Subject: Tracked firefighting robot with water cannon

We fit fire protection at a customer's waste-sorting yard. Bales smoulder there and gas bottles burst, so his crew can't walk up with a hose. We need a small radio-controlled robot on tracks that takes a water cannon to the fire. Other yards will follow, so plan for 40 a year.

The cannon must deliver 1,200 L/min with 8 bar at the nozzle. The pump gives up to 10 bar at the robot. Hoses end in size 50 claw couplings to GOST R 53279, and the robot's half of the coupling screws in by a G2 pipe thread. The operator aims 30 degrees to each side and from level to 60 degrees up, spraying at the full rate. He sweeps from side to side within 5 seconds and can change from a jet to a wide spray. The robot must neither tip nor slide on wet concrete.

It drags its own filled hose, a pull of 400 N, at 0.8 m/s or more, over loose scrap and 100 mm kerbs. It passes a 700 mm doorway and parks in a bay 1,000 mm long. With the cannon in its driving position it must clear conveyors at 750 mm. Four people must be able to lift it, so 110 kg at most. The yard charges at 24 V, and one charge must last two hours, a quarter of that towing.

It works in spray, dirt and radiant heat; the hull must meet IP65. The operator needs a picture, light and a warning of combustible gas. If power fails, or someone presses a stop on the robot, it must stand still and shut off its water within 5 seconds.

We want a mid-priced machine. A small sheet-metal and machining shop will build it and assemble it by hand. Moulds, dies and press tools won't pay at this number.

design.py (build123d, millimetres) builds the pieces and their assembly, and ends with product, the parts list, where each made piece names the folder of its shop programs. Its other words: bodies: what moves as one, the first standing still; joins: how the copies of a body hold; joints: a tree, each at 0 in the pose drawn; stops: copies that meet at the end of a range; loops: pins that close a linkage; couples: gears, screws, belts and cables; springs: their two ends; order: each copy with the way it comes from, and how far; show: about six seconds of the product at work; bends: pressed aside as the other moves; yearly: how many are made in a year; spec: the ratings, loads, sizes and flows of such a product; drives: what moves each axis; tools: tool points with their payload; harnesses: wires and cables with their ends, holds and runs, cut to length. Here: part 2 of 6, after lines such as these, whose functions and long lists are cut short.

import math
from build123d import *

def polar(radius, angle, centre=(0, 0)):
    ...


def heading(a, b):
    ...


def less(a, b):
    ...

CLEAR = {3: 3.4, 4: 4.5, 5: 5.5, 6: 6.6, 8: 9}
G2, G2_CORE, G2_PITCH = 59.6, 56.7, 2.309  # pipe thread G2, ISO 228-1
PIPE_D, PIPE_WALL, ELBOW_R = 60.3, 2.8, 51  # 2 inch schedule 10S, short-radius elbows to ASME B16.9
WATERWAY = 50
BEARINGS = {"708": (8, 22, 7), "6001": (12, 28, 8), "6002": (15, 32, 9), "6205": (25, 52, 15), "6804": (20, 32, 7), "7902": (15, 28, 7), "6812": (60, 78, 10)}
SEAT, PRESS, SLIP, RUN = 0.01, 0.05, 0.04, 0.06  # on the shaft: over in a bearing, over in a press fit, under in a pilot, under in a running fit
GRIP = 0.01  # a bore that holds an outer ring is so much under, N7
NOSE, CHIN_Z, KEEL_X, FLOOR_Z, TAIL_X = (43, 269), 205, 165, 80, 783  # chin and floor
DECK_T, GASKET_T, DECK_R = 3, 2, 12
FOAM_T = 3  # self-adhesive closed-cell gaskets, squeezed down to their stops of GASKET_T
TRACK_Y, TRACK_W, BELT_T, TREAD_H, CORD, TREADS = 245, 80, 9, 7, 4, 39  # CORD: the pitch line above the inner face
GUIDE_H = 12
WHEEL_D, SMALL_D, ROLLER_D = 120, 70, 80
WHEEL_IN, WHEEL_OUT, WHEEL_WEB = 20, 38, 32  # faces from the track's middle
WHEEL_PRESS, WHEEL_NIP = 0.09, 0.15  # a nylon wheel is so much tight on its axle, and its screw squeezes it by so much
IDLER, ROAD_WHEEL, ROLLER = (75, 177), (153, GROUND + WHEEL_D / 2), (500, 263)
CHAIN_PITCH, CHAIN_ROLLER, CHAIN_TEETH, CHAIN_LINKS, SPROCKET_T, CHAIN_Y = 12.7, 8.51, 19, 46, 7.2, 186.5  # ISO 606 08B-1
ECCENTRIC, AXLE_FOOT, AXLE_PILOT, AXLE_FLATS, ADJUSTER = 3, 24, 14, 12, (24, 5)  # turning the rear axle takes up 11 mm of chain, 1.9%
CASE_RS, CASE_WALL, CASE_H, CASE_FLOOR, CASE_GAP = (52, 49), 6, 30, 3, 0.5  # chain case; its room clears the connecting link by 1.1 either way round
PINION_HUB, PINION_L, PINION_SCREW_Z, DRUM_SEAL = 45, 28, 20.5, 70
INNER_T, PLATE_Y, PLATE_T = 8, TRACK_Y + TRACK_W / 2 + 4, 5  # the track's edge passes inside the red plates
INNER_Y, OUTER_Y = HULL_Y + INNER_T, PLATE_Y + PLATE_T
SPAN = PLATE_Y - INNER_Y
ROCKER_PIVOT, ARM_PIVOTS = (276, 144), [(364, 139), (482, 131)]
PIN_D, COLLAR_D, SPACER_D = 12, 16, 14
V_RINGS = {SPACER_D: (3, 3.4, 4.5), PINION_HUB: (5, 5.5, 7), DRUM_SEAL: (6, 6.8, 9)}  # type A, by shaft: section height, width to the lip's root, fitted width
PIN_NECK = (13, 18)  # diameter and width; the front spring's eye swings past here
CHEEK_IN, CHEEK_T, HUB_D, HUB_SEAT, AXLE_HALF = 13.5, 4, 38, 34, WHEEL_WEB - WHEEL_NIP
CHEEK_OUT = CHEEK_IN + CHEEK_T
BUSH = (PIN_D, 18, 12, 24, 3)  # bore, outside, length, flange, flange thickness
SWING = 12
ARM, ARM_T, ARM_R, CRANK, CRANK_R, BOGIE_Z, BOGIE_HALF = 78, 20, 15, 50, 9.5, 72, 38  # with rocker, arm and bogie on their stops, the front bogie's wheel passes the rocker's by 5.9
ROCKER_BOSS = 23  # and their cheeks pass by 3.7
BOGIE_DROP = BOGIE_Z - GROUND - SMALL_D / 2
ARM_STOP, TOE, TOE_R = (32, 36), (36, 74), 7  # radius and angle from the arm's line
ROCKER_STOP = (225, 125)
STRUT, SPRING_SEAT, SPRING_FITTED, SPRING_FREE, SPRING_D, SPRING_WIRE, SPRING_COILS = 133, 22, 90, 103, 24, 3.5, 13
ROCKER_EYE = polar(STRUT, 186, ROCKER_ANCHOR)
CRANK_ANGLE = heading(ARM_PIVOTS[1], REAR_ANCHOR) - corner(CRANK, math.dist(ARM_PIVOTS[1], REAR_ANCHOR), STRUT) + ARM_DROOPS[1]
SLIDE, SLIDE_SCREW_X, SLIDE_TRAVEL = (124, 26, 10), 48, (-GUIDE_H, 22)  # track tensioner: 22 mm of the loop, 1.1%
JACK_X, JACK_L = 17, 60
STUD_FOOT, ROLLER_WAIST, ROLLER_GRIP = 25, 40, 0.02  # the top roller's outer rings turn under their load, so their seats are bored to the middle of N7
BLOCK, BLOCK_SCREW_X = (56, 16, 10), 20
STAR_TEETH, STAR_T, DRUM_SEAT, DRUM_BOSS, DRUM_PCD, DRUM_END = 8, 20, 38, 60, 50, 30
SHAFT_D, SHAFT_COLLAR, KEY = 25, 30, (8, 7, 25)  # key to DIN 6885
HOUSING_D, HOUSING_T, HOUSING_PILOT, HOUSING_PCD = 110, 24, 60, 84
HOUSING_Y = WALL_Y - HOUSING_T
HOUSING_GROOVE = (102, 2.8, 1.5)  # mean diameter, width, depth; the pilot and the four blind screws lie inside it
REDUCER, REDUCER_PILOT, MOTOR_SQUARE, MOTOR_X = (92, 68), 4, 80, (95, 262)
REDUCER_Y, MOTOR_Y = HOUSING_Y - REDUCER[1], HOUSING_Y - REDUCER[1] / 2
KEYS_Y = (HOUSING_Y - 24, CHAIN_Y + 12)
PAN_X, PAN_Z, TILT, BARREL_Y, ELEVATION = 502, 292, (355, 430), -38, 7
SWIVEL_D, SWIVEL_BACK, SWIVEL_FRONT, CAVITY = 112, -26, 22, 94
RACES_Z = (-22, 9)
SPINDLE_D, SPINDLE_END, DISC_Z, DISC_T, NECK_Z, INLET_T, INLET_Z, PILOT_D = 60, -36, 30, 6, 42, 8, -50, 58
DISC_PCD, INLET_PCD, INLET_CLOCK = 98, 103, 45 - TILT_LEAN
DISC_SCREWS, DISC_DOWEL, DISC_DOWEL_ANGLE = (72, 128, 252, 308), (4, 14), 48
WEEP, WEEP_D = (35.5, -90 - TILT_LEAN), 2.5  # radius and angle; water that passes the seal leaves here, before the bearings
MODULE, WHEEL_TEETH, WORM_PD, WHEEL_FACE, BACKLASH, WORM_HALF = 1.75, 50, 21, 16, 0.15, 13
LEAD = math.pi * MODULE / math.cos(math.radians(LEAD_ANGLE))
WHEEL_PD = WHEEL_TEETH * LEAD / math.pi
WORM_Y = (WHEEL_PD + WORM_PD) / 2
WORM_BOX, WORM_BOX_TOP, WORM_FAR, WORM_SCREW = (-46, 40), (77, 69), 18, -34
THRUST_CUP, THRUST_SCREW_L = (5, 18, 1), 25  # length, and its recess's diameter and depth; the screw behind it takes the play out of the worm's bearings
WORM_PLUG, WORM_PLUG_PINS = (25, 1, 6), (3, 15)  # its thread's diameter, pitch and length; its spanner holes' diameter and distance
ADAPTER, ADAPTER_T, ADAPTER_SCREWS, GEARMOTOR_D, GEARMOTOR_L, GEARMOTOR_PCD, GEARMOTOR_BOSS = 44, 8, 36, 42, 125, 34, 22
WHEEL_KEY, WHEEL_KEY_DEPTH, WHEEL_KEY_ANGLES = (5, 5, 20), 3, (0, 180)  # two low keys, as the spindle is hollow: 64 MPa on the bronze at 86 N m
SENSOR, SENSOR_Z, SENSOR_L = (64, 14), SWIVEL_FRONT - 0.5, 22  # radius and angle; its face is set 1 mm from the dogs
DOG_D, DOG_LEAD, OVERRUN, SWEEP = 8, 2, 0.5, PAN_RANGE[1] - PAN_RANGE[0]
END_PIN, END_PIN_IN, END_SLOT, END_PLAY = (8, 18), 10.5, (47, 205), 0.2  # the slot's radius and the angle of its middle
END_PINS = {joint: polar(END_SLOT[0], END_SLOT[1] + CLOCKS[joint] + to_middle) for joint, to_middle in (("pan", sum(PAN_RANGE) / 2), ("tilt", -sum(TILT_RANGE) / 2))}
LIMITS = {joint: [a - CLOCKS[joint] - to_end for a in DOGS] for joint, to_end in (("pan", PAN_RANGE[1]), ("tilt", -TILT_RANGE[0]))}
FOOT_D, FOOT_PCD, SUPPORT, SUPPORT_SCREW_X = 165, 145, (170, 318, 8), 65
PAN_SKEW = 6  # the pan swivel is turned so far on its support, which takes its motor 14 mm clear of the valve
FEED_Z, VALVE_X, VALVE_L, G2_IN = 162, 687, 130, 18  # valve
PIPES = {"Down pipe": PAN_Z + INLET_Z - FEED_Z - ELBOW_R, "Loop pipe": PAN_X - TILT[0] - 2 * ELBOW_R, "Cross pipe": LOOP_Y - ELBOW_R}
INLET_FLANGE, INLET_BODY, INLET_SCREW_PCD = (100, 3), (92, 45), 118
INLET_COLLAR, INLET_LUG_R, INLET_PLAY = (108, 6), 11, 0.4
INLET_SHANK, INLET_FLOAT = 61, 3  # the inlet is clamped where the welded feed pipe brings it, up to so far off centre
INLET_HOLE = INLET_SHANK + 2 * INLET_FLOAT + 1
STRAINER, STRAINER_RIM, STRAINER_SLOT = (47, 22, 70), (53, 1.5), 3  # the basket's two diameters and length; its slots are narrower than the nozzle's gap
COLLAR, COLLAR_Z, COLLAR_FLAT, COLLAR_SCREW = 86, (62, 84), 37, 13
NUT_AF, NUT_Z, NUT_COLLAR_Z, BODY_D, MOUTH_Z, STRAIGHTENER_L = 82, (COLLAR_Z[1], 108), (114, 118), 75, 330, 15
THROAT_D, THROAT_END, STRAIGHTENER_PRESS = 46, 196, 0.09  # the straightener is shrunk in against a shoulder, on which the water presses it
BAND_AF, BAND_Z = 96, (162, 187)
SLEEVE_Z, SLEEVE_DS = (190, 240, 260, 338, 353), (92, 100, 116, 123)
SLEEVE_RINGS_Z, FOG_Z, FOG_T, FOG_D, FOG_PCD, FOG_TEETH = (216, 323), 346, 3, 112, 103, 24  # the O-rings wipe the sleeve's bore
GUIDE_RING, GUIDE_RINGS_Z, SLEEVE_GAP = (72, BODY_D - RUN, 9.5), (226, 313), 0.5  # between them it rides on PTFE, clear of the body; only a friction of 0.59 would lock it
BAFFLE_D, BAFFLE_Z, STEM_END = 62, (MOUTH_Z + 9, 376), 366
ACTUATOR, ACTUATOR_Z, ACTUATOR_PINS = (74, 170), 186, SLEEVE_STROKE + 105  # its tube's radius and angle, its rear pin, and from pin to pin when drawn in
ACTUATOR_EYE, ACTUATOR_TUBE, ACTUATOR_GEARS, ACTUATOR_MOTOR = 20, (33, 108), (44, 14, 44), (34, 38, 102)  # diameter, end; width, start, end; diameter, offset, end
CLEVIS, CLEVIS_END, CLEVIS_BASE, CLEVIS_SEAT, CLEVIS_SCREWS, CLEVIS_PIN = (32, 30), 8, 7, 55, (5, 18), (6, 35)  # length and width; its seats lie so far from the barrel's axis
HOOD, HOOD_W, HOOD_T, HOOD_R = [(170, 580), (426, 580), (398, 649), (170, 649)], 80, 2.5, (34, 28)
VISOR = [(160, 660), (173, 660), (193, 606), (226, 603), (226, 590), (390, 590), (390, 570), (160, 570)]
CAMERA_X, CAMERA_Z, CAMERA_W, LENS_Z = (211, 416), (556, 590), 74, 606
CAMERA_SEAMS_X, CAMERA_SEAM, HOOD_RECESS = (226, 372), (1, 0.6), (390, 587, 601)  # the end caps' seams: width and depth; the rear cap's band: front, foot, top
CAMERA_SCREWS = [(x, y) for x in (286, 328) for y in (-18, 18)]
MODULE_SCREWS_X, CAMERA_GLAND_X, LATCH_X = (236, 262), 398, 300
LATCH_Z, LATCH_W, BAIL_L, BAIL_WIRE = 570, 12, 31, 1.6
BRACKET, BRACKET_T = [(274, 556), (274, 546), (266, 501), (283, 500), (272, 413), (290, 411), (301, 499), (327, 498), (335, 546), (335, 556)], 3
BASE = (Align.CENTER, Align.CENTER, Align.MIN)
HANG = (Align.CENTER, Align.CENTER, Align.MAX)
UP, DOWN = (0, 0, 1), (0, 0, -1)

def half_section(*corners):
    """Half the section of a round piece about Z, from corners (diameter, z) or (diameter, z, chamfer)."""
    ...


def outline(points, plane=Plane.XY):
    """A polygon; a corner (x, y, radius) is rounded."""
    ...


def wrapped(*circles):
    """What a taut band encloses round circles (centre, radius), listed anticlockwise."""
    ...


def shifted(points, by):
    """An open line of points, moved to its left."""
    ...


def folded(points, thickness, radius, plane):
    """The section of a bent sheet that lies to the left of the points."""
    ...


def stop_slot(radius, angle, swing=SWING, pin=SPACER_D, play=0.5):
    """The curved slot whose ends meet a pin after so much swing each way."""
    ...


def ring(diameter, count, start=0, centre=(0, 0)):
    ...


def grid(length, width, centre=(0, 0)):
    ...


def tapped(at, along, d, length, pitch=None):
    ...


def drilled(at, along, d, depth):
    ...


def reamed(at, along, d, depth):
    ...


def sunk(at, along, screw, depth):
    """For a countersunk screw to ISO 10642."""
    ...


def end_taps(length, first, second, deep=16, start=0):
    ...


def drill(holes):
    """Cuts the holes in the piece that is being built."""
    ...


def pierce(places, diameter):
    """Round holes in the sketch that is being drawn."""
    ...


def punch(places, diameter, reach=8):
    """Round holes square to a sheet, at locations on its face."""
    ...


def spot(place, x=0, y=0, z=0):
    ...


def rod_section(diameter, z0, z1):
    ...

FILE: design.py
def stepped_section(foot, shoulder, diameter, length):
    return half_section((0, 0), (foot, 0, 0.5), (foot, shoulder, 0.3), (diameter, shoulder), (diameter, length, 0.5), (0, length))


def tube_section(bore, diameter, length):
    return half_section((bore, 0, 0.3), (diameter, 0, 0.3), (diameter, length, 0.3), (bore, length, 0.3))


POST_HOLES = end_taps(SPAN, 8, 6)


def make_spacer():
    with BuildPart() as spacer:
        revolve(rod_section(SPACER_D, 0, SPAN), Axis.Z)
        drill(POST_HOLES)
    return spacer.part


def make_stop_pin():
    """A spacer in steel, which takes the blow when an arm or the rocker ends its swing."""
    return make_spacer()


def make_pivot_pin():
    with BuildPart() as pin:
        revolve(stepped_section(COLLAR_D, TRACK_Y - CHEEK_IN - INNER_Y, PIN_D - RUN, SPAN), Axis.Z)
        with BuildSketch(Plane.XY.offset(TRACK_Y - STRUT_OFFSET - INNER_Y)):
            Circle(COLLAR_D)
            Circle(PIN_NECK[0] / 2, mode=Mode.SUBTRACT)
        extrude(amount=PIN_NECK[1] / 2, both=True, mode=Mode.SUBTRACT)
        drill(POST_HOLES)
    return pin.part


SLEEVE_L = PLATE_Y - TRACK_Y - CHEEK_IN


def make_pin_sleeve():
    with BuildPart() as sleeve:
        revolve(tube_section(PIN_D + 0.2, COLLAR_D, SLEEVE_L), Axis.Z)
    return sleeve.part


STRUT_OFFSET = SLEEVE_L  # the arms' springs lie so far to each side of the track's middle
STUD_L = TRACK_Y - STRUT_OFFSET + CHEEK_IN - INNER_Y
STUD_HOLES = end_taps(STUD_L, 8, 6, 14)


def make_anchor_stud():
    with BuildPart() as stud:
        revolve(stepped_section(STUD_FOOT, STUD_L - 2 * CHEEK_IN, PIN_D - RUN, STUD_L), Axis.Z)
        drill(STUD_HOLES)
    return stud.part


CHEEK_PIN_HOLES = [tapped((0, 0, CHEEK_IN), DOWN, 6, 2 * CHEEK_IN + 2)]


def make_cheek_pin():
    with BuildPart() as pin:
        revolve(rod_section(PIN_D - RUN, -CHEEK_IN, CHEEK_IN), Axis.Z)
        drill(CHEEK_PIN_HOLES)
    return pin.part


EYE_W, CRANK_SEAT = 12, 10


def make_crank_pin():
    head, seat = STRUT_OFFSET + EYE_W / 2 + 0.5, CRANK_SEAT + 0.03
    with BuildPart() as pin:
        revolve(half_section((0, -ARM_T / 2), (seat, -ARM_T / 2, 0.8), (seat, ARM_T / 2), (PIN_D - RUN, ARM_T / 2, 0.3), (PIN_D - RUN, head),
                             (COLLAR_D, head), (COLLAR_D, head + 3, 0.5), (0, head + 3)), Axis.Z)
    return pin.part


ROCKER_HUBS = [(0, 0), less(IDLER, ROCKER_PIVOT), less(ROAD_WHEEL, ROCKER_PIVOT)]


def make_rocker_cheek():
    eye = less(ROCKER_EYE, ROCKER_PIVOT)
    with BuildPart() as cheek:
        with BuildSketch():
            add(wrapped((ROCKER_HUBS[0], ROCKER_BOSS), (eye, 14), (ROCKER_HUBS[1], ROCKER_BOSS), (ROCKER_HUBS[2], ROCKER_BOSS)))
            pierce(ROCKER_HUBS, HUB_SEAT)
            pierce([eye], CLEAR[6])
            add(stop_slot(math.dist(ROCKER_PIVOT, ROCKER_STOP), heading(ROCKER_PIVOT, ROCKER_STOP)), mode=Mode.SUBTRACT)
            pierce([(-100, 6)], 44)
        extrude(amount=CHEEK_T / 2, both=True)
    return cheek.part


BOGIE_HUBS = [(k * BOGIE_HALF, -BOGIE_DROP) for k in (-1, 1)]


def make_bogie_cheek():
    with BuildPart() as cheek:
        with BuildSketch():
            add(wrapped(((0, 0), 12), (BOGIE_HUBS[0], 21), (BOGIE_HUBS[1], 21)))
            pierce(BOGIE_HUBS, HUB_SEAT)
            pierce([(0, 0)], CLEAR[6])
        extrude(amount=CHEEK_T / 2, both=True)
    return cheek.part


def hub_section(seat, floor, bore):
    """A hub that is pressed into two cheeks, with a seat in each end."""
    half = [(HUB_D, CHEEK_IN), (HUB_SEAT + PRESS, CHEEK_IN), (HUB_SEAT + PRESS, CHEEK_OUT, 0.5), (seat, CHEEK_OUT, 0.5), (seat, floor), (bore, floor, 0.3)]
    return half_section(*half, *[(d, -z, *rest) for d, z, *rest in half[::-1]])


def make_wheel_hub():
    bore, outside, width = BEARINGS["6001"]
    with BuildPart() as hub:
        revolve(hub_section(outside - GRIP, CHEEK_OUT - width, outside - 4), Axis.Z)
    return hub.part


def make_rocker_hub():
    with BuildPart() as hub:
        revolve(hub_section(BUSH[3] + 2, ARM_T / 2, BUSH[1]), Axis.Z)
    return hub.part


AXLE_HOLES = end_taps(2 * AXLE_HALF, 8, 8, start=-AXLE_HALF)


def make_wheel_axle():
    """Its collar stands between the bearings' inner rings, and each wheel is clamped against one of them."""
    collar = CHEEK_OUT - BEARINGS["6001"][2]
    with BuildPart() as axle:
        half = [(COLLAR_D - 1, collar, 0.3), (PIN_D + SEAT, collar), (PIN_D + SEAT, CHEEK_OUT - 0.5), (PIN_D - SLIP, CHEEK_OUT), (PIN_D - SLIP, AXLE_HALF, 0.5), (0, AXLE_HALF)]
        revolve(half_section(*half, *[(d, -z, *rest) for d, z, *rest in half[::-1]]), Axis.Z)
        drill(AXLE_HOLES)
    return axle.part


def wheel_section(diameter, dish):
    bore = PIN_D - SLIP - WHEEL_PRESS
    return half_section((bore, CHEEK_OUT, 0.3), (17, CHEEK_OUT), (22, WHEEL_IN), (diameter, WHEEL_IN, 2),
                        (diameter, WHEEL_OUT, 2), (dish, WHEEL_OUT), (dish - 6, WHEEL_WEB), (bore, WHEEL_WEB))


def make_large_wheel():
    with BuildPart() as wheel:
        revolve(wheel_section(WHEEL_D, WHEEL_D - 16), Axis.Z)
    return wheel.part


def make_small_wheel():
    with BuildPart() as wheel:
        revolve(wheel_section(SMALL_D, SMALL_D - 14), Axis.Z)
    return wheel.part


def arm_outline():
    foot = (ARM, 0)
    with BuildSketch() as arm:
        add(wrapped(((0, 0), ARM_R), (foot, ARM_R), (polar(ARM_STOP[0], ARM_STOP[1] + SWING), 13)))
        add(wrapped(((0, 0), CRANK_R), (polar(CRANK, CRANK_ANGLE), CRANK_R)))
        add(wrapped((foot, TOE_R + 2), (polar(*TOE, foot), TOE_R)))
        nooks = [polar(ARM_R, CRANK_ANGLE + 40), polar(2 * ARM_R - 6, 100), polar(ARM_R + 3, 100, foot), polar(ARM_R, 35, foot)]
        fillet([arm.vertices().sort_by_distance((*p, 0))[0] for p in nooks], 7)
    return arm.sketch


ARM_HOLES = [*(reamed((x, 0, ARM_T / 2), DOWN, BUSH[1], ARM_T + 1) for x in (0, ARM)), reamed((*polar(CRANK, CRANK_ANGLE), ARM_T / 2), DOWN, CRANK_SEAT, ARM_T + 1)]


def make_bogie_arm():
    with BuildPart() as arm:
        extrude(arm_outline(), ARM_T / 2, both=True)
        extrude(stop_slot(*ARM_STOP), ARM_T / 2, both=True, mode=Mode.SUBTRACT)
        drill(ARM_HOLES)
    return arm.part


def make_spring():
    # 13 N/mm, 173 N as fitted; the coils are drawn as a tube
    with BuildPart() as spring:
        Cylinder(SPRING_D / 2, SPRING_FITTED, align=BASE)
        Cylinder(SPRING_D / 2 - SPRING_WIRE, SPRING_FITTED, align=BASE, mode=Mode.SUBTRACT)
    return spring.part


EYE_Z = STRUT - SPRING_SEAT - SPRING_FITTED
EYE_SPIGOT, EYE_SEAT, EYE_END = 6, 5, 9.5
EYE_HOLES = [tapped((0, 0, -EYE_SPIGOT), UP, 8, 12), reamed((0, -EYE_W / 2, EYE_Z), (0, 1, 0), PIN_D, EYE_W + 2)]


def eye_section():
    return half_section((0, -EYE_SPIGOT), (16, -EYE_SPIGOT, 1), (16, 0), (SPRING_D, 0), (SPRING_D, EYE_Z + EYE_END, 6), (0, EYE_Z + EYE_END))


def make_spring_eye():
    with BuildPart() as eye:
        revolve(eye_section(), Axis.Z)
        with Locations(*[(0, k * EYE_W, EYE_SEAT) for k in (-1, 1)]):
            Box(SPRING_D + 2, EYE_W, 2 * EYE_Z, align=BASE, mode=Mode.SUBTRACT)
        drill(EYE_HOLES)
    return eye.part


SLIDE_HOLES = [sunk((0, 0, 0), UP, 8, SLIDE[2] + 1), drilled((JACK_X, -SLIDE[1] / 2, SLIDE[2] / 2), (0, 1, 0), CLEAR[6], 12),
               tapped((JACK_X, SLIDE[1] / 2, SLIDE[2] / 2), (0, -1, 0), 6, 16)]


def make_tension_slide():
    """Rides on a jack screw that stands on the block below; two screws in its slots clamp it."""
    (low, high), half, bar = SLIDE_TRAVEL, SLIDE[0] / 2, SLIDE[1] / 2
    neck, rim = 2 * SLIDE_SCREW_X - half, half - SLIDE_SCREW_X
    ear = [(neck, -bar, 5), (neck, -high - rim, 8), (half, -high - rim, 8), (half, rim - low, 8), (neck, rim - low, 6), (neck, bar, 5)]
    with BuildPart() as slide:
        with BuildSketch():
            add(outline([*ear, *((-x, y, r) for x, y, r in ear[::-1])]))
            with Locations(*[(k * SLIDE_SCREW_X, -(low + high) / 2) for k in (-1, 1)]):
                SlotCenterToCenter(high - low, 7.2, rotation=90, mode=Mode.SUBTRACT)
        extrude(amount=SLIDE[2])
        drill(SLIDE_HOLES)
    return slide.part


BLOCK_HOLES = [sunk((k * BLOCK_SCREW_X, 0, BLOCK[2]), DOWN, 5, BLOCK[2] + 1) for k in (-1, 1)]


def make_tension_block():
    with BuildPart() as block:
        Box(*BLOCK, align=BASE)
        drill(BLOCK_HOLES)
    return block.part


ROLLER_FOOT_Y, ROLLER_END = INNER_Y + SLIDE[2], WHEEL_OUT - 4
ROLLER_AXLE_L = TRACK_Y + ROLLER_END - ROLLER_FOOT_Y
ROLLER_AXLE_HOLES = end_taps(ROLLER_AXLE_L, 8, 6)


def make_roller_axle():
    shoulder, journal = TRACK_Y - WHEEL_OUT - ROLLER_FOOT_Y, BEARINGS["6002"][0]
    with BuildPart() as axle:
        revolve(half_section((0, 0), (STUD_FOOT, 0, 0.5), (STUD_FOOT, shoulder / 2), (20, shoulder), (journal, shoulder), (journal, ROLLER_AXLE_L, 0.5), (0, ROLLER_AXLE_L)), Axis.Z)
        drill(ROLLER_AXLE_HOLES)
    return axle.part


def make_top_roller():
    """In aluminium, whose seats keep their grip up to 55 K above the heat of the shop."""
    seat, width = BEARINGS["6002"][1] - ROLLER_GRIP, BEARINGS["6002"][2]
    with BuildPart() as roller:
        revolve(half_section((seat, -WHEEL_OUT, 0.5), (ROLLER_D, -WHEEL_OUT, 2), (ROLLER_D, -WHEEL_IN), (ROLLER_WAIST, -WHEEL_IN), (ROLLER_WAIST, WHEEL_IN), (ROLLER_D, WHEEL_IN),
                             (ROLLER_D, WHEEL_OUT, 2), (52, WHEEL_OUT), (46, ROLLER_END), (seat, ROLLER_END, 0.5), (seat, ROLLER_END - width), (seat - 4, ROLLER_END - width),
                             (seat - 4, width - WHEEL_OUT), (seat, width - WHEEL_OUT)), Axis.Z)
    return roller.part


DRUM_START = CHAIN_Y - SPROCKET_T / 2 - TRACK_Y
DRUM_HOLES = [*(tapped((*p, DRUM_START + SPROCKET_T), UP, 6, 15) for p in ring(DRUM_PCD, 4)), *(tapped((*p, -STAR_T / 2), DOWN, 6, 17) for p in ring(DRUM_PCD, 4, 45))]


def make_drive_hub():
    seat, width = BEARINGS["6002"][1] - GRIP, BEARINGS["6002"][2]
    pilot, face = DRUM_SEAT - SLIP, DRUM_START + SPROCKET_T
    case, (high, _, fitted) = INNER_Y + CASE_H - TRACK_Y, V_RINGS[DRUM_SEAL]
    backing = DRUM_SEAL + 2 * high + 2
    with BuildPart() as hub:
        revolve(half_section((seat, DRUM_START, 0.5), (pilot, DRUM_START, 0.5), (pilot, face), (DRUM_BOSS, face, 0.5), (DRUM_BOSS, case + CASE_GAP),
                             (DRUM_SEAL, case + CASE_GAP, 1), (DRUM_SEAL, case + fitted), (backing, case + fitted), (backing + 2, -WHEEL_WEB),
                             (WHEEL_D, -WHEEL_WEB, 2), (WHEEL_D, -WHEEL_IN, 2), (DRUM_BOSS + 4, -WHEEL_IN), (DRUM_BOSS + 4, -STAR_T / 2, 0.5), (pilot, -STAR_T / 2), (pilot, DRUM_END, 0.5),
                             (seat, DRUM_END, 0.5), (seat, DRUM_END - width), (seat - 4, DRUM_END - width), (seat - 4, DRUM_START + width), (seat, DRUM_START + width)), Axis.Z)
        drill(DRUM_HOLES)
    return hub.part


RIM_HOLES = [drilled((*p, STAR_T / 2), UP, CLEAR[6], DRUM_END - STAR_T / 2 + 1) for p in ring(DRUM_PCD, 4, 45)]


def make_drive_rim():
    with BuildPart() as rim:
        revolve(half_section((DRUM_SEAT, STAR_T / 2, 0.5), (DRUM_BOSS + 4, STAR_T / 2, 0.5), (DRUM_BOSS + 4, WHEEL_IN), (WHEEL_D, WHEEL_IN, 2), (WHEEL_D, WHEEL_OUT, 2),
                             (WHEEL_D - 10, WHEEL_OUT), (WHEEL_D - 16, DRUM_END), (DRUM_SEAT, DRUM_END)), Axis.Z)
        drill(RIM_HOLES)
    return rim.part


def star_outline():
    root = WHEEL_D / 2 - GUIDE_H - 1.5
    gap = outline([(root, -7, 5.5), (root + 16, -13), (root + 16, 13), (root, 7, 5.5)])
    with BuildSketch() as star:
        Circle(WHEEL_D / 2 - 1)
        with PolarLocations(0, STAR_TEETH):
            add(gap, mode=Mode.SUBTRACT)
        fillet([v for v in star.vertices() if math.hypot(v.X, v.Y) > WHEEL_D / 2 - 2], 4)
    return star.sketch


def make_drive_star():
    with BuildPart() as star:
        with BuildSketch():
            add(star_outline())
            Circle(DRUM_SEAT / 2, mode=Mode.SUBTRACT)
            pierce(ring(DRUM_PCD, 4, 45), CLEAR[6])
        extrude(amount=STAR_T / 2, both=True)
    return star.part


PILOT_END, FLATS_START = 0.5 - INNER_T - ADJUSTER[1], 0.5 - INNER_T
REAR_AXLE_HOLES = [tapped((ECCENTRIC, 0, PILOT_END), UP, 8, 18), tapped((ECCENTRIC, 0, SPAN), DOWN, 6, 15)]


def rear_axle_section():
    return stepped_section(AXLE_FOOT, TRACK_Y + DRUM_START - INNER_Y - PILOT_END, BEARINGS["6002"][0], SPAN - PILOT_END).moved(Pos(0, 0, PILOT_END))


def pilot_outline(across, play=-SLIP):
    with BuildSketch() as pilot:
        with Locations((ECCENTRIC, 0)):
            Circle((AXLE_PILOT + play) / 2)
            Rectangle(2 * AXLE_PILOT, across + play, mode=Mode.INTERSECT)
    return pilot.sketch


def make_rear_axle():
    """Its pilot and both screws lie off centre, so turning it tensions the chain; the screws then clamp it between the plates."""
    with BuildPart() as axle:
        revolve(rear_axle_section(), Axis.Z)
        split(bisect_by=Plane.XY)
        extrude(pilot_outline(AXLE_FOOT), FLATS_START)
        extrude(pilot_outline(AXLE_FLATS), PILOT_END)
        drill(REAR_AXLE_HOLES)
    return axle.part


def make_chain_adjuster():
    """Sits on the rear axle's flats, for a spanner."""
    with BuildPart() as adjuster:
        with BuildSketch():
            with Locations((ECCENTRIC, 0)):
                RegularPolygon(ADJUSTER[0] / 2, 6, major_radius=False)
            add(pilot_outline(AXLE_FLATS, 0.3), mode=Mode.SUBTRACT)
        extrude(amount=-ADJUSTER[1])
    return adjuster.part


def make_axle_sleeve():
    with BuildPart() as sleeve:
        revolve(tube_section(BEARINGS["6002"][0] + 0.2, 20, PLATE_Y - TRACK_Y - DRUM_END), Axis.Z)
    return sleeve.part


SHAFT_HOLES = [tapped((0, 0, OUTER_Y), DOWN, 6, 14)]
SHAFT_BEARING_Y = HOUSING_Y + REDUCER_PILOT


def make_drive_shaft():
    """z is the distance from the robot's middle plane."""
    shoulder, sprocket = SHAFT_BEARING_Y + BEARINGS["6205"][2], CHAIN_Y - SPROCKET_T / 2
    end, _, width = BEARINGS["6804"]
    with BuildPart() as shaft:
        revolve(half_section((0, REDUCER_Y + 10), (SHAFT_D - SLIP, REDUCER_Y + 10, 1), (SHAFT_D - SLIP, SHAFT_BEARING_Y - 1), (SHAFT_D + SEAT, SHAFT_BEARING_Y),
                             (SHAFT_D + SEAT, shoulder), (SHAFT_COLLAR, shoulder, 0.8), (SHAFT_COLLAR, sprocket, 0.8), (SHAFT_D - SLIP, sprocket),
                             (SHAFT_D - SLIP, OUTER_Y - width, 1), (end + SEAT, OUTER_Y - width), (end + SEAT, OUTER_Y, 0.5), (0, OUTER_Y)), Axis.Z)
        with BuildSketch(Plane.YZ.offset(SHAFT_D / 2 - 4)):
            with Locations(*[(0, y) for y in KEYS_Y]):
                SlotOverall(KEY[2], KEY[0], rotation=90)
        extrude(amount=5, mode=Mode.SUBTRACT)
        drill(SHAFT_HOLES)
    return shaft.part


HOUSING_HOLES = [*(tapped((*p, HOUSING_T), DOWN, 8, 16.5) for p in ring(HOUSING_PCD, 4)), *(tapped((*p, 0), UP, 6, 14) for p in ring(HOUSING_PCD, 4, 45))]


def housing_section():
    bore, seat, width = BEARINGS["6205"]
    top, floor = INNER_Y - HOUSING_Y, REDUCER_PILOT + width
    return half_section((seat, 0, 0.8), (HOUSING_D, 0, 1), (HOUSING_D, HOUSING_T, 0.5), (HOUSING_PILOT, HOUSING_T), (HOUSING_PILOT, top, 1), (47, top, 0.5),
                        (47, top - 7.5), (44, top - 7.5), (44, floor), (seat, floor))


def make_bearing_housing():
    mean, wide, deep = HOUSING_GROOVE
    with BuildPart() as housing:
        revolve(housing_section(), Axis.Z)
        with BuildSketch(Plane.XY.offset(HOUSING_T)):
            Circle((mean + wide) / 2)
            Circle((mean - wide) / 2, mode=Mode.SUBTRACT)
        extrude(amount=-deep, mode=Mode.SUBTRACT)  # O-ring against the hull
        drill(HOUSING_HOLES)
    return housing.part


# ======== Waterway, swivels and nozzle
PIPE_BORE = PIPE_D - 2 * PIPE_WALL
RACE_D, RACE_W = BEARINGS["6812"][1:]
RACE_SEAT, SHOULDER_D, LIP_D, SENSOR_LUG_Z = RACE_D - GRIP, 66, 71.2, 10
LIP_LEAD, DUST_RING_Z = (1.3, 20), SWIVEL_FRONT - 1.5  # length and angle of the dust ring's lead-in, ISO 3601-2
LIP_MOUTH = LIP_D + 2 * LIP_LEAD[0] * math.tan(math.radians(LIP_LEAD[1]))
ADAPTER_PLANE = Plane((WORM_BOX[0], WORM_Y, 0), x_dir=(0, 1, 0), z_dir=(1, 0, 0))
SWIVEL_BACK_HOLES = [tapped((*p, SWIVEL_BACK), UP, 5, 9) for p in ring(INLET_PCD, 4, INLET_CLOCK)]
SWIVEL_END_HOLES = [tapped(spot(ADAPTER_PLANE.location, *p), (1, 0, 0), 4, 9) for p in grid(ADAPTER_SCREWS, ADAPTER_SCREWS)]
SENSOR_HOLE = tapped((*polar(*SENSOR), SWIVEL_FRONT), DOWN, 8, SWIVEL_FRONT - SENSOR_LUG_Z + 2, 1)
NIPPLE_HOLE = tapped((WORM_SCREW, WORM_BOX_TOP[0], 0), (0, -1, 0), 6, 12)  # also reaches the worm's set screw
SWIVEL_HOLES = [*SWIVEL_BACK_HOLES, *SWIVEL_END_HOLES, SENSOR_HOLE, NIPPLE_HOLE]
CUP_START = WORM_FAR + BEARINGS["708"][2]
WORM_PLUG_L, WORM_PLUG_CORE = WORM_BOX[1] - CUP_START - THRUST_CUP[0] - 0.5, WORM_PLUG[0] - WORM_PLUG[1]
WORM_PLUG_TAP = WORM_PLUG_L - 2 * WORM_PLUG[1]
WORM_PLUG_PLANE = Plane((WORM_BOX[1], WORM_Y, 0), x_dir=(0, 1, 0), z_dir=(1, 0, 0))
# Diameter and depth. The 7902 is pressed in and bears on the motor adapter; the 708 and the thrust cup slide into their seat from the far end, which the plug then closes.
WORM_BORES = [(BEARINGS["7902"][1] - GRIP, BEARINGS["7902"][2] + 0.5), (25.5, WORM_FAR - WORM_BOX[0] - 1), (BEARINGS["708"][1] + GRIP, WORM_BOX[1] - WORM_BOX[0] - WORM_PLUG_L + 1)]


def swivel_outline(lug):
    x0, x1 = WORM_BOX
    with BuildSketch() as plan:
        Circle(SWIVEL_D / 2)
        add(outline([(x0, 20), (x1, 20), (x1, WORM_BOX_TOP[1], 4), (WORM_SCREW + 12, WORM_BOX_TOP[0], 10), (x0, WORM_BOX_TOP[0])]))
        fillet([plan.vertices().sort_by_distance(nook)[0] for nook in ((x0, 32, 0), (x1, 47, 0))], 11)
        if lug:
            with Locations(polar(*SENSOR)):
                Circle(10)
            fillet([v for v in plan.vertices().sort_by_distance((*polar(*SENSOR), 0)) if math.hypot(v.X, v.Y) < SWIVEL_D / 2 + 0.1][:2], 11)
    return plan.sketch


def make_swivel_housing():
    with BuildPart() as housing:
        extrude(swivel_outline(False).moved(Pos(0, 0, SWIVEL_BACK)), SENSOR_LUG_Z - SWIVEL_BACK)
        extrude(swivel_outline(True).moved(Pos(0, 0, SENSOR_LUG_Z)), SWIVEL_FRONT - SENSOR_LUG_Z)
        revolve(half_section((0, SWIVEL_BACK), (CAVITY + 1, SWIVEL_BACK), (CAVITY, SWIVEL_BACK + 0.5), (CAVITY, RACES_Z[1]), (RACE_SEAT + 1, RACES_Z[1]), (RACE_SEAT, RACES_Z[1] + 0.5),
                             (RACE_SEAT, RACES_Z[1] + RACE_W), (LIP_D, RACES_Z[1] + RACE_W), (LIP_D, SWIVEL_FRONT - LIP_LEAD[0]), (LIP_MOUTH, SWIVEL_FRONT), (0, SWIVEL_FRONT)), Axis.Z, mode=Mode.SUBTRACT)
        with Locations(ADAPTER_PLANE):
            Box(ADAPTER + 0.4, 2 * ADAPTER, 2, align=HANG, mode=Mode.SUBTRACT)  # the motor's seat
            for d, depth in WORM_BORES:
                Cylinder(d / 2, depth, align=BASE, mode=Mode.SUBTRACT)
        with Locations(WORM_PLUG_PLANE):
            Cylinder(WORM_PLUG_CORE / 2, 2 * WORM_PLUG_L, mode=Mode.SUBTRACT)
            Cylinder(WORM_PLUG[0] / 2, 2 * WORM_PLUG_TAP, mode=Mode.SUBTRACT)
        with Locations(*[(*p, SWIVEL_FRONT) for p in END_PINS.values()]):
            Cylinder(END_PIN[0] / 2, END_PIN_IN, align=HANG, mode=Mode.SUBTRACT)  # one for pan, one for tilt; the pin stands on the floor, and the outlet flange covers it
        drill(SWIVEL_HOLES)
    return housing.part


def make_thrust_cup():
    """Its rim bears on the outer ring of the worm's far bearing."""
    (length, recess, deep), outside = THRUST_CUP, BEARINGS["708"][1] - RUN
    with BuildPart() as cup:
        revolve(half_section((0, deep), (recess, deep), (recess, 0), (outside, 0, 0.3), (outside, length, 0.5), (0, length)), Axis.Z)
    return cup.part


THRUST_HOLE = tapped((0, 0, 0), DOWN, 6, WORM_PLUG_L + 2.5)
SPANNER_HOLES = [drilled((*p, 0), DOWN, WORM_PLUG_PINS[0], 4) for p in ring(WORM_PLUG_PINS[1], 2)]

def worm_plug_section():
    (outside, pitch, length), nose = WORM_PLUG, WORM_PLUG_CORE - 0.4
    return half_section((0, -WORM_PLUG_L), (nose, -WORM_PLUG_L), (nose, -length - 0.7), (outside, -length), (outside, 0, 0.7), (0, 0))


def make_worm_plug():
    """Screwed home flush with the swivel housing, on thread sealant; it carries the worm's thrust screw."""
    with BuildPart() as plug:
        revolve(worm_plug_section(), Axis.Z)
        drill([THRUST_HOLE, *SPANNER_HOLES])
    return plug.part


RIM_Z = (SWIVEL_FRONT + 1 + DISC_Z) / 2
KEY_Z = (RACES_Z[0] + RACE_W + RACES_Z[1]) / 2
PILOT_L = 8
DOWEL_AT = polar(DISC_PCD / 2, DISC_DOWEL_ANGLE)
SPINDLE_HOLES = [*(tapped((*polar(DISC_PCD / 2, a), DISC_Z), DOWN, 6, 9) for a in DISC_SCREWS), reamed((*DOWEL_AT, DISC_Z), DOWN, DISC_DOWEL[0], 9),
                 *(tapped((*polar(SWIVEL_D / 2, a), RIM_Z), (*polar(-1, a), 0), 4, 9.5) for dogs in LIMITS.values() for a in dogs)]


def end_slot():
    return stop_slot(*END_SLOT, SWEEP / 2 + OVERRUN, END_PIN[0], END_PLAY)


def make_spindle():
    front, clip = RACES_Z[1] + RACE_W, RACES_Z[0]
    with BuildPart() as spindle:
        revolve(half_section((WATERWAY, SPINDLE_END, 1.5), (SPINDLE_D - 0.1, SPINDLE_END, 1), (SPINDLE_D - 0.1, clip - 2.15), (57, clip - 2.15), (57, clip), (SPINDLE_D, clip),  # groove to DIN 471
                             (SPINDLE_D, front), (SHOULDER_D, front), (SHOULDER_D, SWIVEL_FRONT + 0.2), (LIP_D - 1, SWIVEL_FRONT + 0.2), (LIP_D - 1, SWIVEL_FRONT + 1),  # the step keeps the dust ring in the lip
                             (SWIVEL_D, SWIVEL_FRONT + 1, 0.3), (SWIVEL_D, DISC_Z, 0.3), (PILOT_D, DISC_Z, 1), (PILOT_D, DISC_Z - PILOT_L - 0.5), (WATERWAY, DISC_Z - PILOT_L - 0.5)), Axis.Z)
        with BuildSketch(*[Plane.YZ.rotated((0, 0, a)).offset(SPINDLE_D / 2 - WHEEL_KEY_DEPTH) for a in WHEEL_KEY_ANGLES]):
            with Locations((0, KEY_Z)):
                SlotOverall(WHEEL_KEY[2], WHEEL_KEY[0], rotation=90)
        extrude(amount=WHEEL_KEY[1], mode=Mode.SUBTRACT)
        extrude(end_slot(), DISC_Z, dir=UP, mode=Mode.SUBTRACT)
        drill(SPINDLE_HOLES)
    return spindle.part


DISC_HOLES = [drilled((*polar(DISC_PCD / 2, a), DISC_Z + DISC_T), DOWN, CLEAR[6], DISC_T + 1) for a in DISC_SCREWS]
DOWEL_HOLE = drilled((*DOWEL_AT, DISC_Z + DISC_T), DOWN, DISC_DOWEL[0] + 0.1, DISC_T + 1)
PILOT_RING_Z = DISC_Z - 4


def make_outlet_flange():
    pilot = PILOT_D - RUN
    with BuildPart() as flange:
        revolve(half_section((WATERWAY, DISC_Z - PILOT_L), (pilot, DISC_Z - PILOT_L, 0.5), (pilot, PILOT_RING_Z - 1.5), (54.8, PILOT_RING_Z - 1.5), (54.8, PILOT_RING_Z + 1.5),
                             (pilot, PILOT_RING_Z + 1.5), (pilot, DISC_Z), (SWIVEL_D, DISC_Z, 0.3), (SWIVEL_D, DISC_Z + DISC_T, 1), (PIPE_D, DISC_Z + DISC_T, 2), (PIPE_D, NECK_Z),
                             (PIPE_BORE, NECK_Z), (WATERWAY, DISC_Z)), Axis.Z)
        drill([*DISC_HOLES, DOWEL_HOLE])
    return flange.part


SEAL_Z = -30
INLET_HOLES = [drilled((*p, SWIVEL_BACK - INLET_T), UP, CLEAR[5], INLET_T + 0.5) for p in ring(INLET_PCD, 4, INLET_CLOCK)]
WEEP_HOLE = drilled((*polar(*WEEP), RACES_Z[0] - 3), DOWN, WEEP_D, INLET_T + 2)
FOOT_HOLES = [*INLET_HOLES, WEEP_HOLE, *(tapped((*p, SWIVEL_BACK - INLET_T), UP, 8, INLET_T + 3) for p in ring(FOOT_PCD, 4, 45 + PAN_SKEW))]


def inlet_section(diameter):
    """Closes the swivel housing, and holds its rear bearing and the water seal."""
    back, top, bore = SWIVEL_BACK - INLET_T, RACES_Z[0] + RACE_W, SPINDLE_D + 0.2
    return half_section((PIPE_BORE, INLET_Z), (PIPE_D, INLET_Z), (PIPE_D, INLET_Z + 5), (68, back - 4), (68, back), (diameter, back, 1), (diameter, SWIVEL_BACK, 0.3),
                        (CAVITY - SLIP, SWIVEL_BACK), (CAVITY - SLIP, top, 1), (RACE_D, top, 0.5), (RACE_D, RACES_Z[0]), (74, RACES_Z[0]), (74, RACES_Z[0] - 3),
                        (bore, RACES_Z[0] - 3, 0.5), (bore, SEAL_Z + 2), (65.1, SEAL_Z + 2), (65.1, SEAL_Z - 2), (bore, SEAL_Z - 2),
                        (bore, SPINDLE_END - 1), (PIPE_BORE, SPINDLE_END - 1))


def make_inlet_flange():
    with BuildPart() as flange:
        revolve(inlet_section(SWIVEL_D), Axis.Z)
        drill([*INLET_HOLES, WEEP_HOLE])
    return flange.part


def make_monitor_foot():
    with BuildPart() as foot:
        revolve(inlet_section(FOOT_D), Axis.Z)
        drill(FOOT_HOLES)
    return foot.part


WORM_TIP, WORM_ROOT, FLANK = WORM_PD + 2 * MODULE, WORM_PD - 2.5 * MODULE, math.tan(math.radians(20))
WHEEL_OD, WHEEL_HUB, WHEEL_BORE, WHEEL_KEY_TOP = 93, 68, SPINDLE_D + SLIP, SPINDLE_D / 2 + 2.3


def wheel_gap(z):
    """What the worm's thread sweeps out of the wheel at height z, as the two roll on each other."""
    pitch, deepest = WHEEL_PD / 2, math.sqrt((WORM_PD / 2 + 1.25 * MODULE) ** 2 - z * z) - WORM_PD / 2

    def flank(depth, side):
        reach = WORM_PD / 2 + depth
        radius = math.hypot(reach, z)
        along = side * (LEAD / 4 + BACKLASH / 2 - (radius - WORM_PD / 2) * FLANK) + LEAD * math.atan2(z, reach) / math.tau
        touches = depth / (side * FLANK * reach / radius + LEAD * z / radius ** 2 / math.tau)
        return math.hypot(touches, pitch - depth), 90 + math.degrees(math.atan2(touches, pitch - depth) - (touches - along) / pitch)

    flanks = [[flank(depth, side) for depth in (-3, deepest / 2 - 1.5, deepest)] for side in (-1, 1)]
    with BuildSketch(Plane.XY.offset(z)) as gap:
        with BuildLine():
            arcs = [ThreePointArc(*(polar(*p) for p in points)) for points in flanks]
            Polyline(arcs[0] @ 1, *(polar(pitch - deepest, points[2][1]) for points in flanks), arcs[1] @ 1)
            Line(arcs[0] @ 0, arcs[1] @ 0)
        make_face()
    return gap.sketch


def make_worm_wheel():
    """Throated, so that it bears on the worm along a line: 290 MPa at 54 N m and 360 at 86, by DIN 3996, where its bronze bears 520."""
    z0, z1, half = RACES_Z[0] + RACE_W, RACES_Z[1], WHEEL_FACE / 2
    with BuildPart() as gap:
        loft([wheel_gap(k * (half + 0.4) / 2).face() for k in range(-2, 3)])
    with BuildPart() as wheel:
        revolve(half_section((WHEEL_BORE, z0, 0.3), (WHEEL_HUB, z0), (WHEEL_HUB + 4, -half), (WHEEL_OD, -half), (WHEEL_OD, half), (WHEEL_HUB, half), (WHEEL_HUB, z1), (WHEEL_BORE, z1, 0.3)), Axis.Z)
        Torus(WORM_Y, WORM_PD / 2 - MODULE, mode=Mode.SUBTRACT)
        with PolarLocations(0, WHEEL_TEETH):
            add(gap.part, mode=Mode.SUBTRACT)
        Box(2 * WHEEL_KEY_TOP, WHEEL_KEY[0], 40, mode=Mode.SUBTRACT)
    return wheel.part


WORM_FLAT = LEAD / 2 - 2.5 * MODULE * FLANK  # the groove's width at its root
WORM_HOLES = [reamed((0, 0, WORM_BOX[0]), UP, 8, 20), tapped((9.5, 0, WORM_SCREW), (-1, 0, 0), 4, 7)]
WORM_JOURNALS = [(15 + SEAT, WORM_BOX[0], WORM_BOX[0] + BEARINGS["7902"][2]), (8 + SEAT / 2, WORM_FAR, WORM_FAR + BEARINGS["708"][2])]  # diameter, from, to


def worm_blank_section(stock=0):
    """With so much stock on the journals' diameters."""
    (large, _, near), (small, _, far), neck = *WORM_JOURNALS, 16
    return half_section((0, WORM_BOX[0]), (large + stock, WORM_BOX[0], 0.5), (large + stock, near), (19, near, 0.3), (19, -WORM_HALF - 10), (neck, -WORM_HALF - 10), (neck, -WORM_HALF),
                        (WORM_TIP, -WORM_HALF), (WORM_TIP, WORM_HALF), (12, WORM_HALF), (12, WORM_FAR), (small + stock, WORM_FAR), (small + stock, far, 0.5), (0, far))


def make_worm():
    """Single start, right-handed."""
    mouth = WORM_FLAT + (WORM_TIP + 0.6 - WORM_ROOT) * FLANK
    section = half_section((WORM_ROOT, -WORM_FLAT / 2), (WORM_TIP + 0.6, -mouth / 2), (WORM_TIP + 0.6, mouth / 2), (WORM_ROOT, WORM_FLAT / 2))
    with BuildPart() as groove:
        with BuildLine() as turn:
            Helix(LEAD, LEAD, WORM_PD / 2)
        sweep(section, turn.line, is_frenet=True)
    with BuildPart() as worm:
        revolve(worm_blank_section().rotate(Axis.Z, 90), Axis.Z)
        for k in range(-3, 3):
            with Locations((0, 0, k * LEAD)):
                add(groove.part, mode=Mode.SUBTRACT)
        drill(WORM_HOLES)
    return worm.part


ADAPTER_HOLES = [reamed((0, 0, 0), DOWN, GEARMOTOR_BOSS, ADAPTER_T + 2), *(sunk((*p, 0), DOWN, 4, ADAPTER_T + 1) for p in ring(GEARMOTOR_PCD, 4)),
                 *(drilled((*p, 0), DOWN, CLEAR[4], ADAPTER_T + 1) for p in grid(ADAPTER_SCREWS, ADAPTER_SCREWS))]


def make_motor_adapter():
    with BuildPart() as adapter:
        with BuildSketch():
            RectangleRounded(ADAPTER, ADAPTER, 4)
        extrude(amount=-ADAPTER_T)
        drill(ADAPTER_HOLES)
    return adapter.part


def pipe_section():
    with BuildSketch() as section:
        Circle(PIPE_D / 2)
        Circle(PIPE_BORE / 2, mode=Mode.SUBTRACT)
    return section.sketch


def make_down_pipe():
    with BuildPart() as pipe:
        extrude(pipe_section(), PIPES["Down pipe"])
    return pipe.part


def make_loop_pipe():
    """The riser, and the far side of the loop."""
    with BuildPart() as pipe:
        extrude(pipe_section(), PIPES["Loop pipe"])
    return pipe.part


def make_cross_pipe():
    with BuildPart() as pipe:
        extrude(pipe_section(), PIPES["Cross pipe"])
    return pipe.part


NIPPLE_L = VALVE_X - VALVE_L / 2 + G2_IN - PAN_X - ELBOW_R
RELIEF_D, RELIEF_L, WASHER_ROOM = 56, 4, 61  # the relief of a male thread; that of a female thread holds the hose washer
NIPPLE_THREAD = (NIPPLE_L, NIPPLE_L - G2_IN - 2)


def make_feed_nipple():
    end = NIPPLE_THREAD[1]
    with BuildPart() as nipple:
        revolve(half_section((PIPE_BORE, 0), (PIPE_D, 0), (PIPE_D, end - RELIEF_L), (RELIEF_D, end - RELIEF_L), (RELIEF_D, end), (G2, end), (G2, NIPPLE_L, 1.5),
                             (WATERWAY, NIPPLE_L, 0.5), (WATERWAY, 12)), Axis.Z)
    return nipple.part


INLET_REACH = TAIL_X + GASKET_T - VALVE_X - VALVE_L / 2 + G2_IN
INLET_MALE, INLET_FEMALE = (-INLET_REACH, G2_IN + 2 - INLET_REACH), (INLET_BODY[1], INLET_BODY[1] - G2_IN + 2)


def inlet_body_section():
    (flange, thick), (body, length), male, female = INLET_FLANGE, INLET_BODY, INLET_MALE[1], INLET_FEMALE[1]
    seat, (rim, rim_t) = female - RELIEF_L, STRAINER_RIM
    return half_section((WATERWAY, -INLET_REACH, 0.5), (G2, -INLET_REACH, 1.5), (G2, male), (RELIEF_D, male), (RELIEF_D, male + RELIEF_L), (INLET_SHANK, male + RELIEF_L),
                        (INLET_SHANK, 0), (flange, 0, 0.5), (flange, thick, 0.5), (body, thick), (body, length, 1.5), (G2, length), (G2, female), (WASHER_ROOM, female),
                        (WASHER_ROOM, seat), (rim + 0.2, seat), (rim + 0.2, seat - rim_t), (WATERWAY, seat - rim_t))


def make_inlet_body():
    with BuildPart() as inlet:
        revolve(inlet_body_section(), Axis.Z)
    return inlet.part


INLET_COLLAR_BORES = (INLET_FLANGE[0] + INLET_PLAY, INLET_BODY[0] + 1)
INLET_COLLAR_HOLES = [drilled((*p, 0), UP, 5 + 2 * INLET_FLOAT, INLET_COLLAR[1] + 0.5) for p in ring(INLET_SCREW_PCD, 4, 45)]


def inlet_collar_outline():
    with BuildSketch() as plan:
        Circle(INLET_COLLAR[0] / 2)
        for angle in (45, -45):
            SlotCenterToCenter(INLET_SCREW_PCD, 2 * INLET_LUG_R, rotation=angle)
        fillet(plan.vertices().sort_by_distance((0, 0, 0))[:8], 6.5)
    return plan.sketch


def make_inlet_collar():
    """Clamps the inlet's flange by four lugs, at whatever angle its thread has come tight in the valve."""
    recess, bore = INLET_COLLAR_BORES
    with BuildPart() as collar:
        extrude(inlet_collar_outline(), INLET_COLLAR[1])
        Cylinder(recess / 2, INLET_FLANGE[1], align=BASE, mode=Mode.SUBTRACT)
        Hole(bore / 2)
        drill(INLET_COLLAR_HOLES)
    return collar.part


def make_inlet_gasket():
    with BuildPart() as gasket:
        with BuildSketch():
            Circle((INLET_SCREW_PCD - RINGS["End washer"][1]) / 2 - 0.5)
            Circle(INLET_HOLE / 2, mode=Mode.SUBTRACT)
        extrude(amount=FOAM_T)
    return gasket.part


WASHER_SQUEEZE = 0.4  # on a land 3 mm wide, when the joint is screwed home against its collar


def make_hose_washer():
    with BuildPart() as washer:
        with BuildSketch():
            Circle(WASHER_ROOM / 2 - 0.3)
            Circle(WATERWAY / 2, mode=Mode.SUBTRACT)
        extrude(amount=GASKET_T)
    return washer.part


STUB_THREAD = (NUT_Z[1] - GASKET_T + WASHER_SQUEEZE, COLLAR_Z[1] + RELIEF_L)
STUB_HOLES = {side: [tapped((side * COLLAR_FLAT, k * COLLAR_SCREW, sum(COLLAR_Z) / 2), (-side, 0, 0), 5, 8.5) for k in (-1, 1)] for side in (-1, 1)}


def make_barrel_stub():
    tip, end = STUB_THREAD
    with BuildPart() as stub:
        revolve(half_section((PIPE_BORE, ELBOW_R), (PIPE_D, ELBOW_R), (PIPE_D, COLLAR_Z[0]), (COLLAR, COLLAR_Z[0], 1), (COLLAR, COLLAR_Z[1], 1), (RELIEF_D, COLLAR_Z[1]),
                             (RELIEF_D, end), (G2, end), (G2, tip, 1.5), (WATERWAY, tip), (WATERWAY, COLLAR_Z[0])), Axis.Z)
        Box(2 * COLLAR_FLAT, 2 * COLLAR, 2 * tip, align=BASE, mode=Mode.INTERSECT)  # seats of the camera brackets
        drill(STUB_HOLES[-1] + STUB_HOLES[1])
    return stub.part


NOZZLE_THREAD = (NUT_Z[0], NUT_Z[1] - RELIEF_L)


def nozzle_body_section():
    band, outside, seat = BODY_D - 0.1, BODY_D - 2 * SLEEVE_GAP, NUT_Z[1] + STRAIGHTENER_L
    sizes = sorted([*((z, 69.7, 2) for z in SLEEVE_RINGS_Z), *((z, GUIDE_RING[0], GUIDE_RING[2] / 2 + 0.1) for z in GUIDE_RINGS_Z)])
    grooves = [corner for z, floor, half in sizes for corner in ((outside, z - half), (floor, z - half), (floor, z + half), (outside, z + half))]
    return half_section((G2, NUT_Z[0]), (NUT_AF + 11, NUT_Z[0], 3), (NUT_AF + 11, NUT_Z[1], 3), (NUT_AF - 1, NUT_Z[1]), (NUT_AF - 1, NUT_COLLAR_Z[0]), (BODY_D + 2, NUT_COLLAR_Z[1]),
                        (BODY_D + 2, BAND_Z[0]), (band, BAND_Z[0]), (band, BAND_Z[1]), (outside, BAND_Z[1] + 2), *grooves,
                        (outside, MOUTH_Z, 1), (WATERWAY, MOUTH_Z, 2), (WATERWAY, THROAT_END + 10), (THROAT_D, THROAT_END), (THROAT_D, seat), (WATERWAY, seat), (WATERWAY, NUT_Z[1], 0.3),
                        (WASHER_ROOM, NUT_Z[1]), (WASHER_ROOM, NOZZLE_THREAD[1]), (G2, NOZZLE_THREAD[1]))


def make_nozzle_body():
    with BuildPart() as body:
        revolve(nozzle_body_section(), Axis.Z)
        with BuildSketch():
            RegularPolygon(NUT_AF / 2, 6, major_radius=False)
        extrude(amount=MOUTH_Z, mode=Mode.INTERSECT)
    return body.part


def straightener_windows():
    with BuildSketch() as windows:
        Circle(THROAT_D / 2 - 1)
        Circle(8, mode=Mode.SUBTRACT)
        with PolarLocations(WATERWAY / 4, 3):
            Rectangle(WATERWAY / 2 + 2, 3, mode=Mode.SUBTRACT)
        fillet(windows.vertices(), 3.5)
    return windows.sketch


def make_straightener():
    with BuildPart() as vanes:
        revolve(tube_section(CLEAR[8] - 0.6, WATERWAY + STRAIGHTENER_PRESS, STRAIGHTENER_L), Axis.Z)
        extrude(straightener_windows(), STRAIGHTENER_L, mode=Mode.SUBTRACT)
    return vanes.part


STEM_START = NUT_Z[1] + STRAIGHTENER_L
STEM_HOLES = end_taps(STEM_END - STEM_START, 8, 8, 17, STEM_START)


def make_stem():
    with BuildPart() as stem:
        revolve(rod_section(PIN_D, STEM_START, STEM_END), Axis.Z)
        drill(STEM_HOLES)
    return stem.part


def make_baffle():
    """Leaves a ring gap of 3.5 mm at the mouth: 1,200 L/min and 760 N of recoil at 8 bar there, 800 N with the rated 10 bar at the inlet."""
    nose, bore = BAFFLE_Z[0] - (BAFFLE_D - 16) / 2, PIN_D + 0.2
    with BuildPart() as baffle:
        revolve(half_section((bore, nose, 0.3), (16, nose), (BAFFLE_D, BAFFLE_Z[0]), (BAFFLE_D, BAFFLE_Z[1], 2), (CLEAR[8], BAFFLE_Z[1]), (CLEAR[8], STEM_END), (bore, STEM_END)), Axis.Z)
    return baffle.part


# Each clevis on its seat, under its pin: z points away from the barrel and x toward its screws
CLEVISES = [Location(Plane((*polar(CLEVIS_SEAT, ACTUATOR[1]), z), x_dir=along, z_dir=(*polar(1, ACTUATOR[1]), 0))) for z, along in ((ACTUATOR_Z, DOWN), (ACTUATOR_Z + ACTUATOR_PINS, UP))]
CLEVIS_PIN_Z, CLEVIS_GAP = ACTUATOR[0] - CLEVIS_SEAT, ACTUATOR_EYE + 0.4
CLEVIS_HOLES = [*(sunk((x, 0, CLEVIS_BASE), DOWN, 5, CLEVIS_BASE + 1) for x in CLEVIS_SCREWS), reamed((0, -CLEVIS[1] / 2, CLEVIS_PIN_Z), (0, 1, 0), CLEVIS_PIN[0], CLEVIS[1] + 2)]


def clevis_outline():
    tail, top = CLEVIS[0] - CLEVIS_END, CLEVIS_PIN_Z + CLEVIS_END
    return outline([(-CLEVIS_END, 0), (tail, 0), (tail, CLEVIS_BASE + 1), (CLEVIS_END - 2, top, 6), (-CLEVIS_END, top, 6)], Plane.XZ)


def make_actuator_clevis():
    with BuildPart() as clevis:
        extrude(clevis_outline(), CLEVIS[1] / 2, both=True)
        with Locations((0, 0, CLEVIS_BASE)):
            Box(2 * CLEVIS[0], CLEVIS_GAP, CLEVIS[0], align=BASE, mode=Mode.SUBTRACT)
        drill(CLEVIS_HOLES)
    return clevis.part


# Band and sleeve are drawn with their clevis seats toward +x
SLEEVE_FLAT_Z = (ACTUATOR_Z + ACTUATOR_PINS - 2 * CLEVIS_END, ACTUATOR_Z + ACTUATOR_PINS + CLEVIS[0] - CLEVIS_END + 0.5)
SLEEVE_HOLES = [*(tapped((CLEVIS_SEAT, 0, ACTUATOR_Z + ACTUATOR_PINS + x), (-1, 0, 0), 5, 11) for x in CLEVIS_SCREWS), *(tapped((*p, FOG_Z), DOWN, 3, 7) for p in ring(FOG_PCD, 3, 60))]


def make_nozzle_sleeve():
    """Drawn back, it lets the baffle's 90 degree cone of water pass to the fog teeth; pushed out, its bore turns the cone into a jet."""
    (tail, step, cone, lip, tip), (small, middle, large, rim) = SLEEVE_Z, SLEEVE_DS
    with BuildPart() as sleeve:
        revolve(half_section((BODY_D, tail, 1.5), (small, tail, 1), (small, step), (middle, step, 1), (middle, cone), (large, lip - 18), (large, lip), (rim, lip, 1), (rim, tip, 1.5),
                             (FOG_D + 1, tip), (FOG_D + 1, FOG_Z), (95, FOG_Z), (BODY_D, FOG_Z - 10)), Axis.Z)
        with Locations((CLEVIS_SEAT, 0, SLEEVE_FLAT_Z[0])):
            Box(large, large, SLEEVE_FLAT_Z[1] - SLEEVE_FLAT_Z[0], align=(Align.MIN, Align.CENTER, Align.MIN), mode=Mode.SUBTRACT)
        drill(SLEEVE_HOLES)
    return sleeve.part


def make_fog_ring():
    with BuildPart() as teeth:
        with BuildSketch():
            Circle(FOG_D / 2)
            Circle(42, mode=Mode.SUBTRACT)
            with PolarLocations(42, FOG_TEETH, 180 / FOG_TEETH):
                SlotOverall(12, 6, mode=Mode.SUBTRACT)
            pierce(ring(FOG_PCD, 3, 60), CLEAR[3])
        extrude(amount=FOG_T)
    return teeth.part


BAND_MID = sum(BAND_Z) / 2
BAND_HOLES = [*(tapped((*polar(BAND_AF / 2, a), BAND_MID), (*polar(-1, a), 0), 6, 13) for a in (45, 90)), *(tapped((CLEVIS_SEAT, 0, ACTUATOR_Z - x), (-1, 0, 0), 5, 11) for x in CLEVIS_SCREWS)]


def band_outline():
    """An octagon, one of whose flats is raised into the seat of the actuator's clevis."""
    corners = [(*polar(BAND_AF / 2 / math.cos(math.pi / 8), 22.5 + 45 * k), 20) for k in range(1, 7)]
    half = BAND_AF / math.sqrt(2) - CLEVIS_SEAT
    return outline([(CLEVIS_SEAT, half), *corners, (CLEVIS_SEAT, -half)])


def make_nozzle_band():
    with BuildPart() as band:
        with BuildSketch(Plane.XY.offset(BAND_Z[0])):
            add(band_outline())
            Circle(BODY_D / 2, mode=Mode.SUBTRACT)
        extrude(amount=BAND_Z[1] - BAND_Z[0])
        drill(BAND_HOLES)
    return band.part


# ======== Camera; y is measured from the barrel
BRACKET_SCREWS = [polar(k * COLLAR_SCREW, 90 - ELEVATION, polar(sum(COLLAR_Z) / 2, 180 - ELEVATION, TILT)) for k in (-1, 1)]


def make_camera_bracket():
    side, top = -COLLAR_FLAT, CAMERA_Z[0] - BRACKET_T
    with BuildPart() as bracket:
        extrude(folded([(side, 400), (side, top), (-2, top)], BRACKET_T, BRACKET_T, Plane.YZ.offset(250)), 100)
        extrude(outline(BRACKET, Plane.XZ), 50, both=True, mode=Mode.INTERSECT)
        punch([Location((x, side, z), (90, 0, 0)) for x, z in BRACKET_SCREWS], CLEAR[5])
        punch([Pos(*p, top) for p in CAMERA_SCREWS], CLEAR[4])
    return bracket.part


def make_far_bracket():
    near = make_camera_bracket()
    with BuildPart() as bracket:
        add(near)
        mirror(about=Plane.XZ, mode=Mode.REPLACE)
    return bracket.part


def hood_body(inset):
    """The hood's outer body, or the room that lies so far inside it."""
    foot, knee, brow = shifted(HOOD[1:], inset)
    with BuildPart() as body:
        extrude(outline([HOOD[0], (foot[0], HOOD[0][1]), (*knee, HOOD_R[0] - inset), brow], Plane.XZ), HOOD_W / 2 - inset, both=True)
        sides = [e for face in body.faces().filter_by(Axis.Y) for e in face.edges()]
        fillet([e for e in sides if e.center().Z > HOOD[0][1] + 1 and e.center().X > HOOD[0][0] + 1], HOOD_R[1] - inset)
    return body.part


HOOK = (LATCH_W - 2, 3.5, 3)


def make_camera_hood():
    """The lid of a stock die-cast housing, with its sun visor."""
    outer, room, seam, (band, foot, top) = hood_body(0), hood_body(HOOD_T), CAMERA_Z[1], HOOD_RECESS
    under = hood_body(CAMERA_SEAM[1])
    with BuildPart() as grooves:
        with Locations((CAMERA_SEAMS_X[1], 0, seam)):
            Box(CAMERA_SEAM[0], 2 * HOOD_W, HOOD_W, align=BASE)
        with Locations((band, 0, foot)):
            Box(HOOD_W, 2 * HOOD_W, top - foot, align=(Align.MIN, Align.CENTER, Align.MIN))
        add(under, mode=Mode.SUBTRACT)
    with BuildPart() as hood:
        add(outer)
        add(room, mode=Mode.SUBTRACT)
        add(grooves.part, mode=Mode.SUBTRACT)
        extrude(outline(VISOR, Plane.XZ), HOOD_W, both=True, mode=Mode.SUBTRACT)
        with Locations(*[(sum(CAMERA_SEAMS_X) / 2, side * (CAMERA_W / 2 - 1), seam) for side in (-1, 1)]):
            Box(CAMERA_SEAMS_X[1] - CAMERA_SEAMS_X[0], 4, 3, align=BASE)  # ledges that rest on the body
        with Locations(*[(LATCH_X, side * (HOOD_W + HOOK[1] - 1) / 2, LATCH_Z + BAIL_L - BAIL_WIRE / 2) for side in (-1, 1)]):
            Box(*HOOK, align=HANG)
    return hood.part
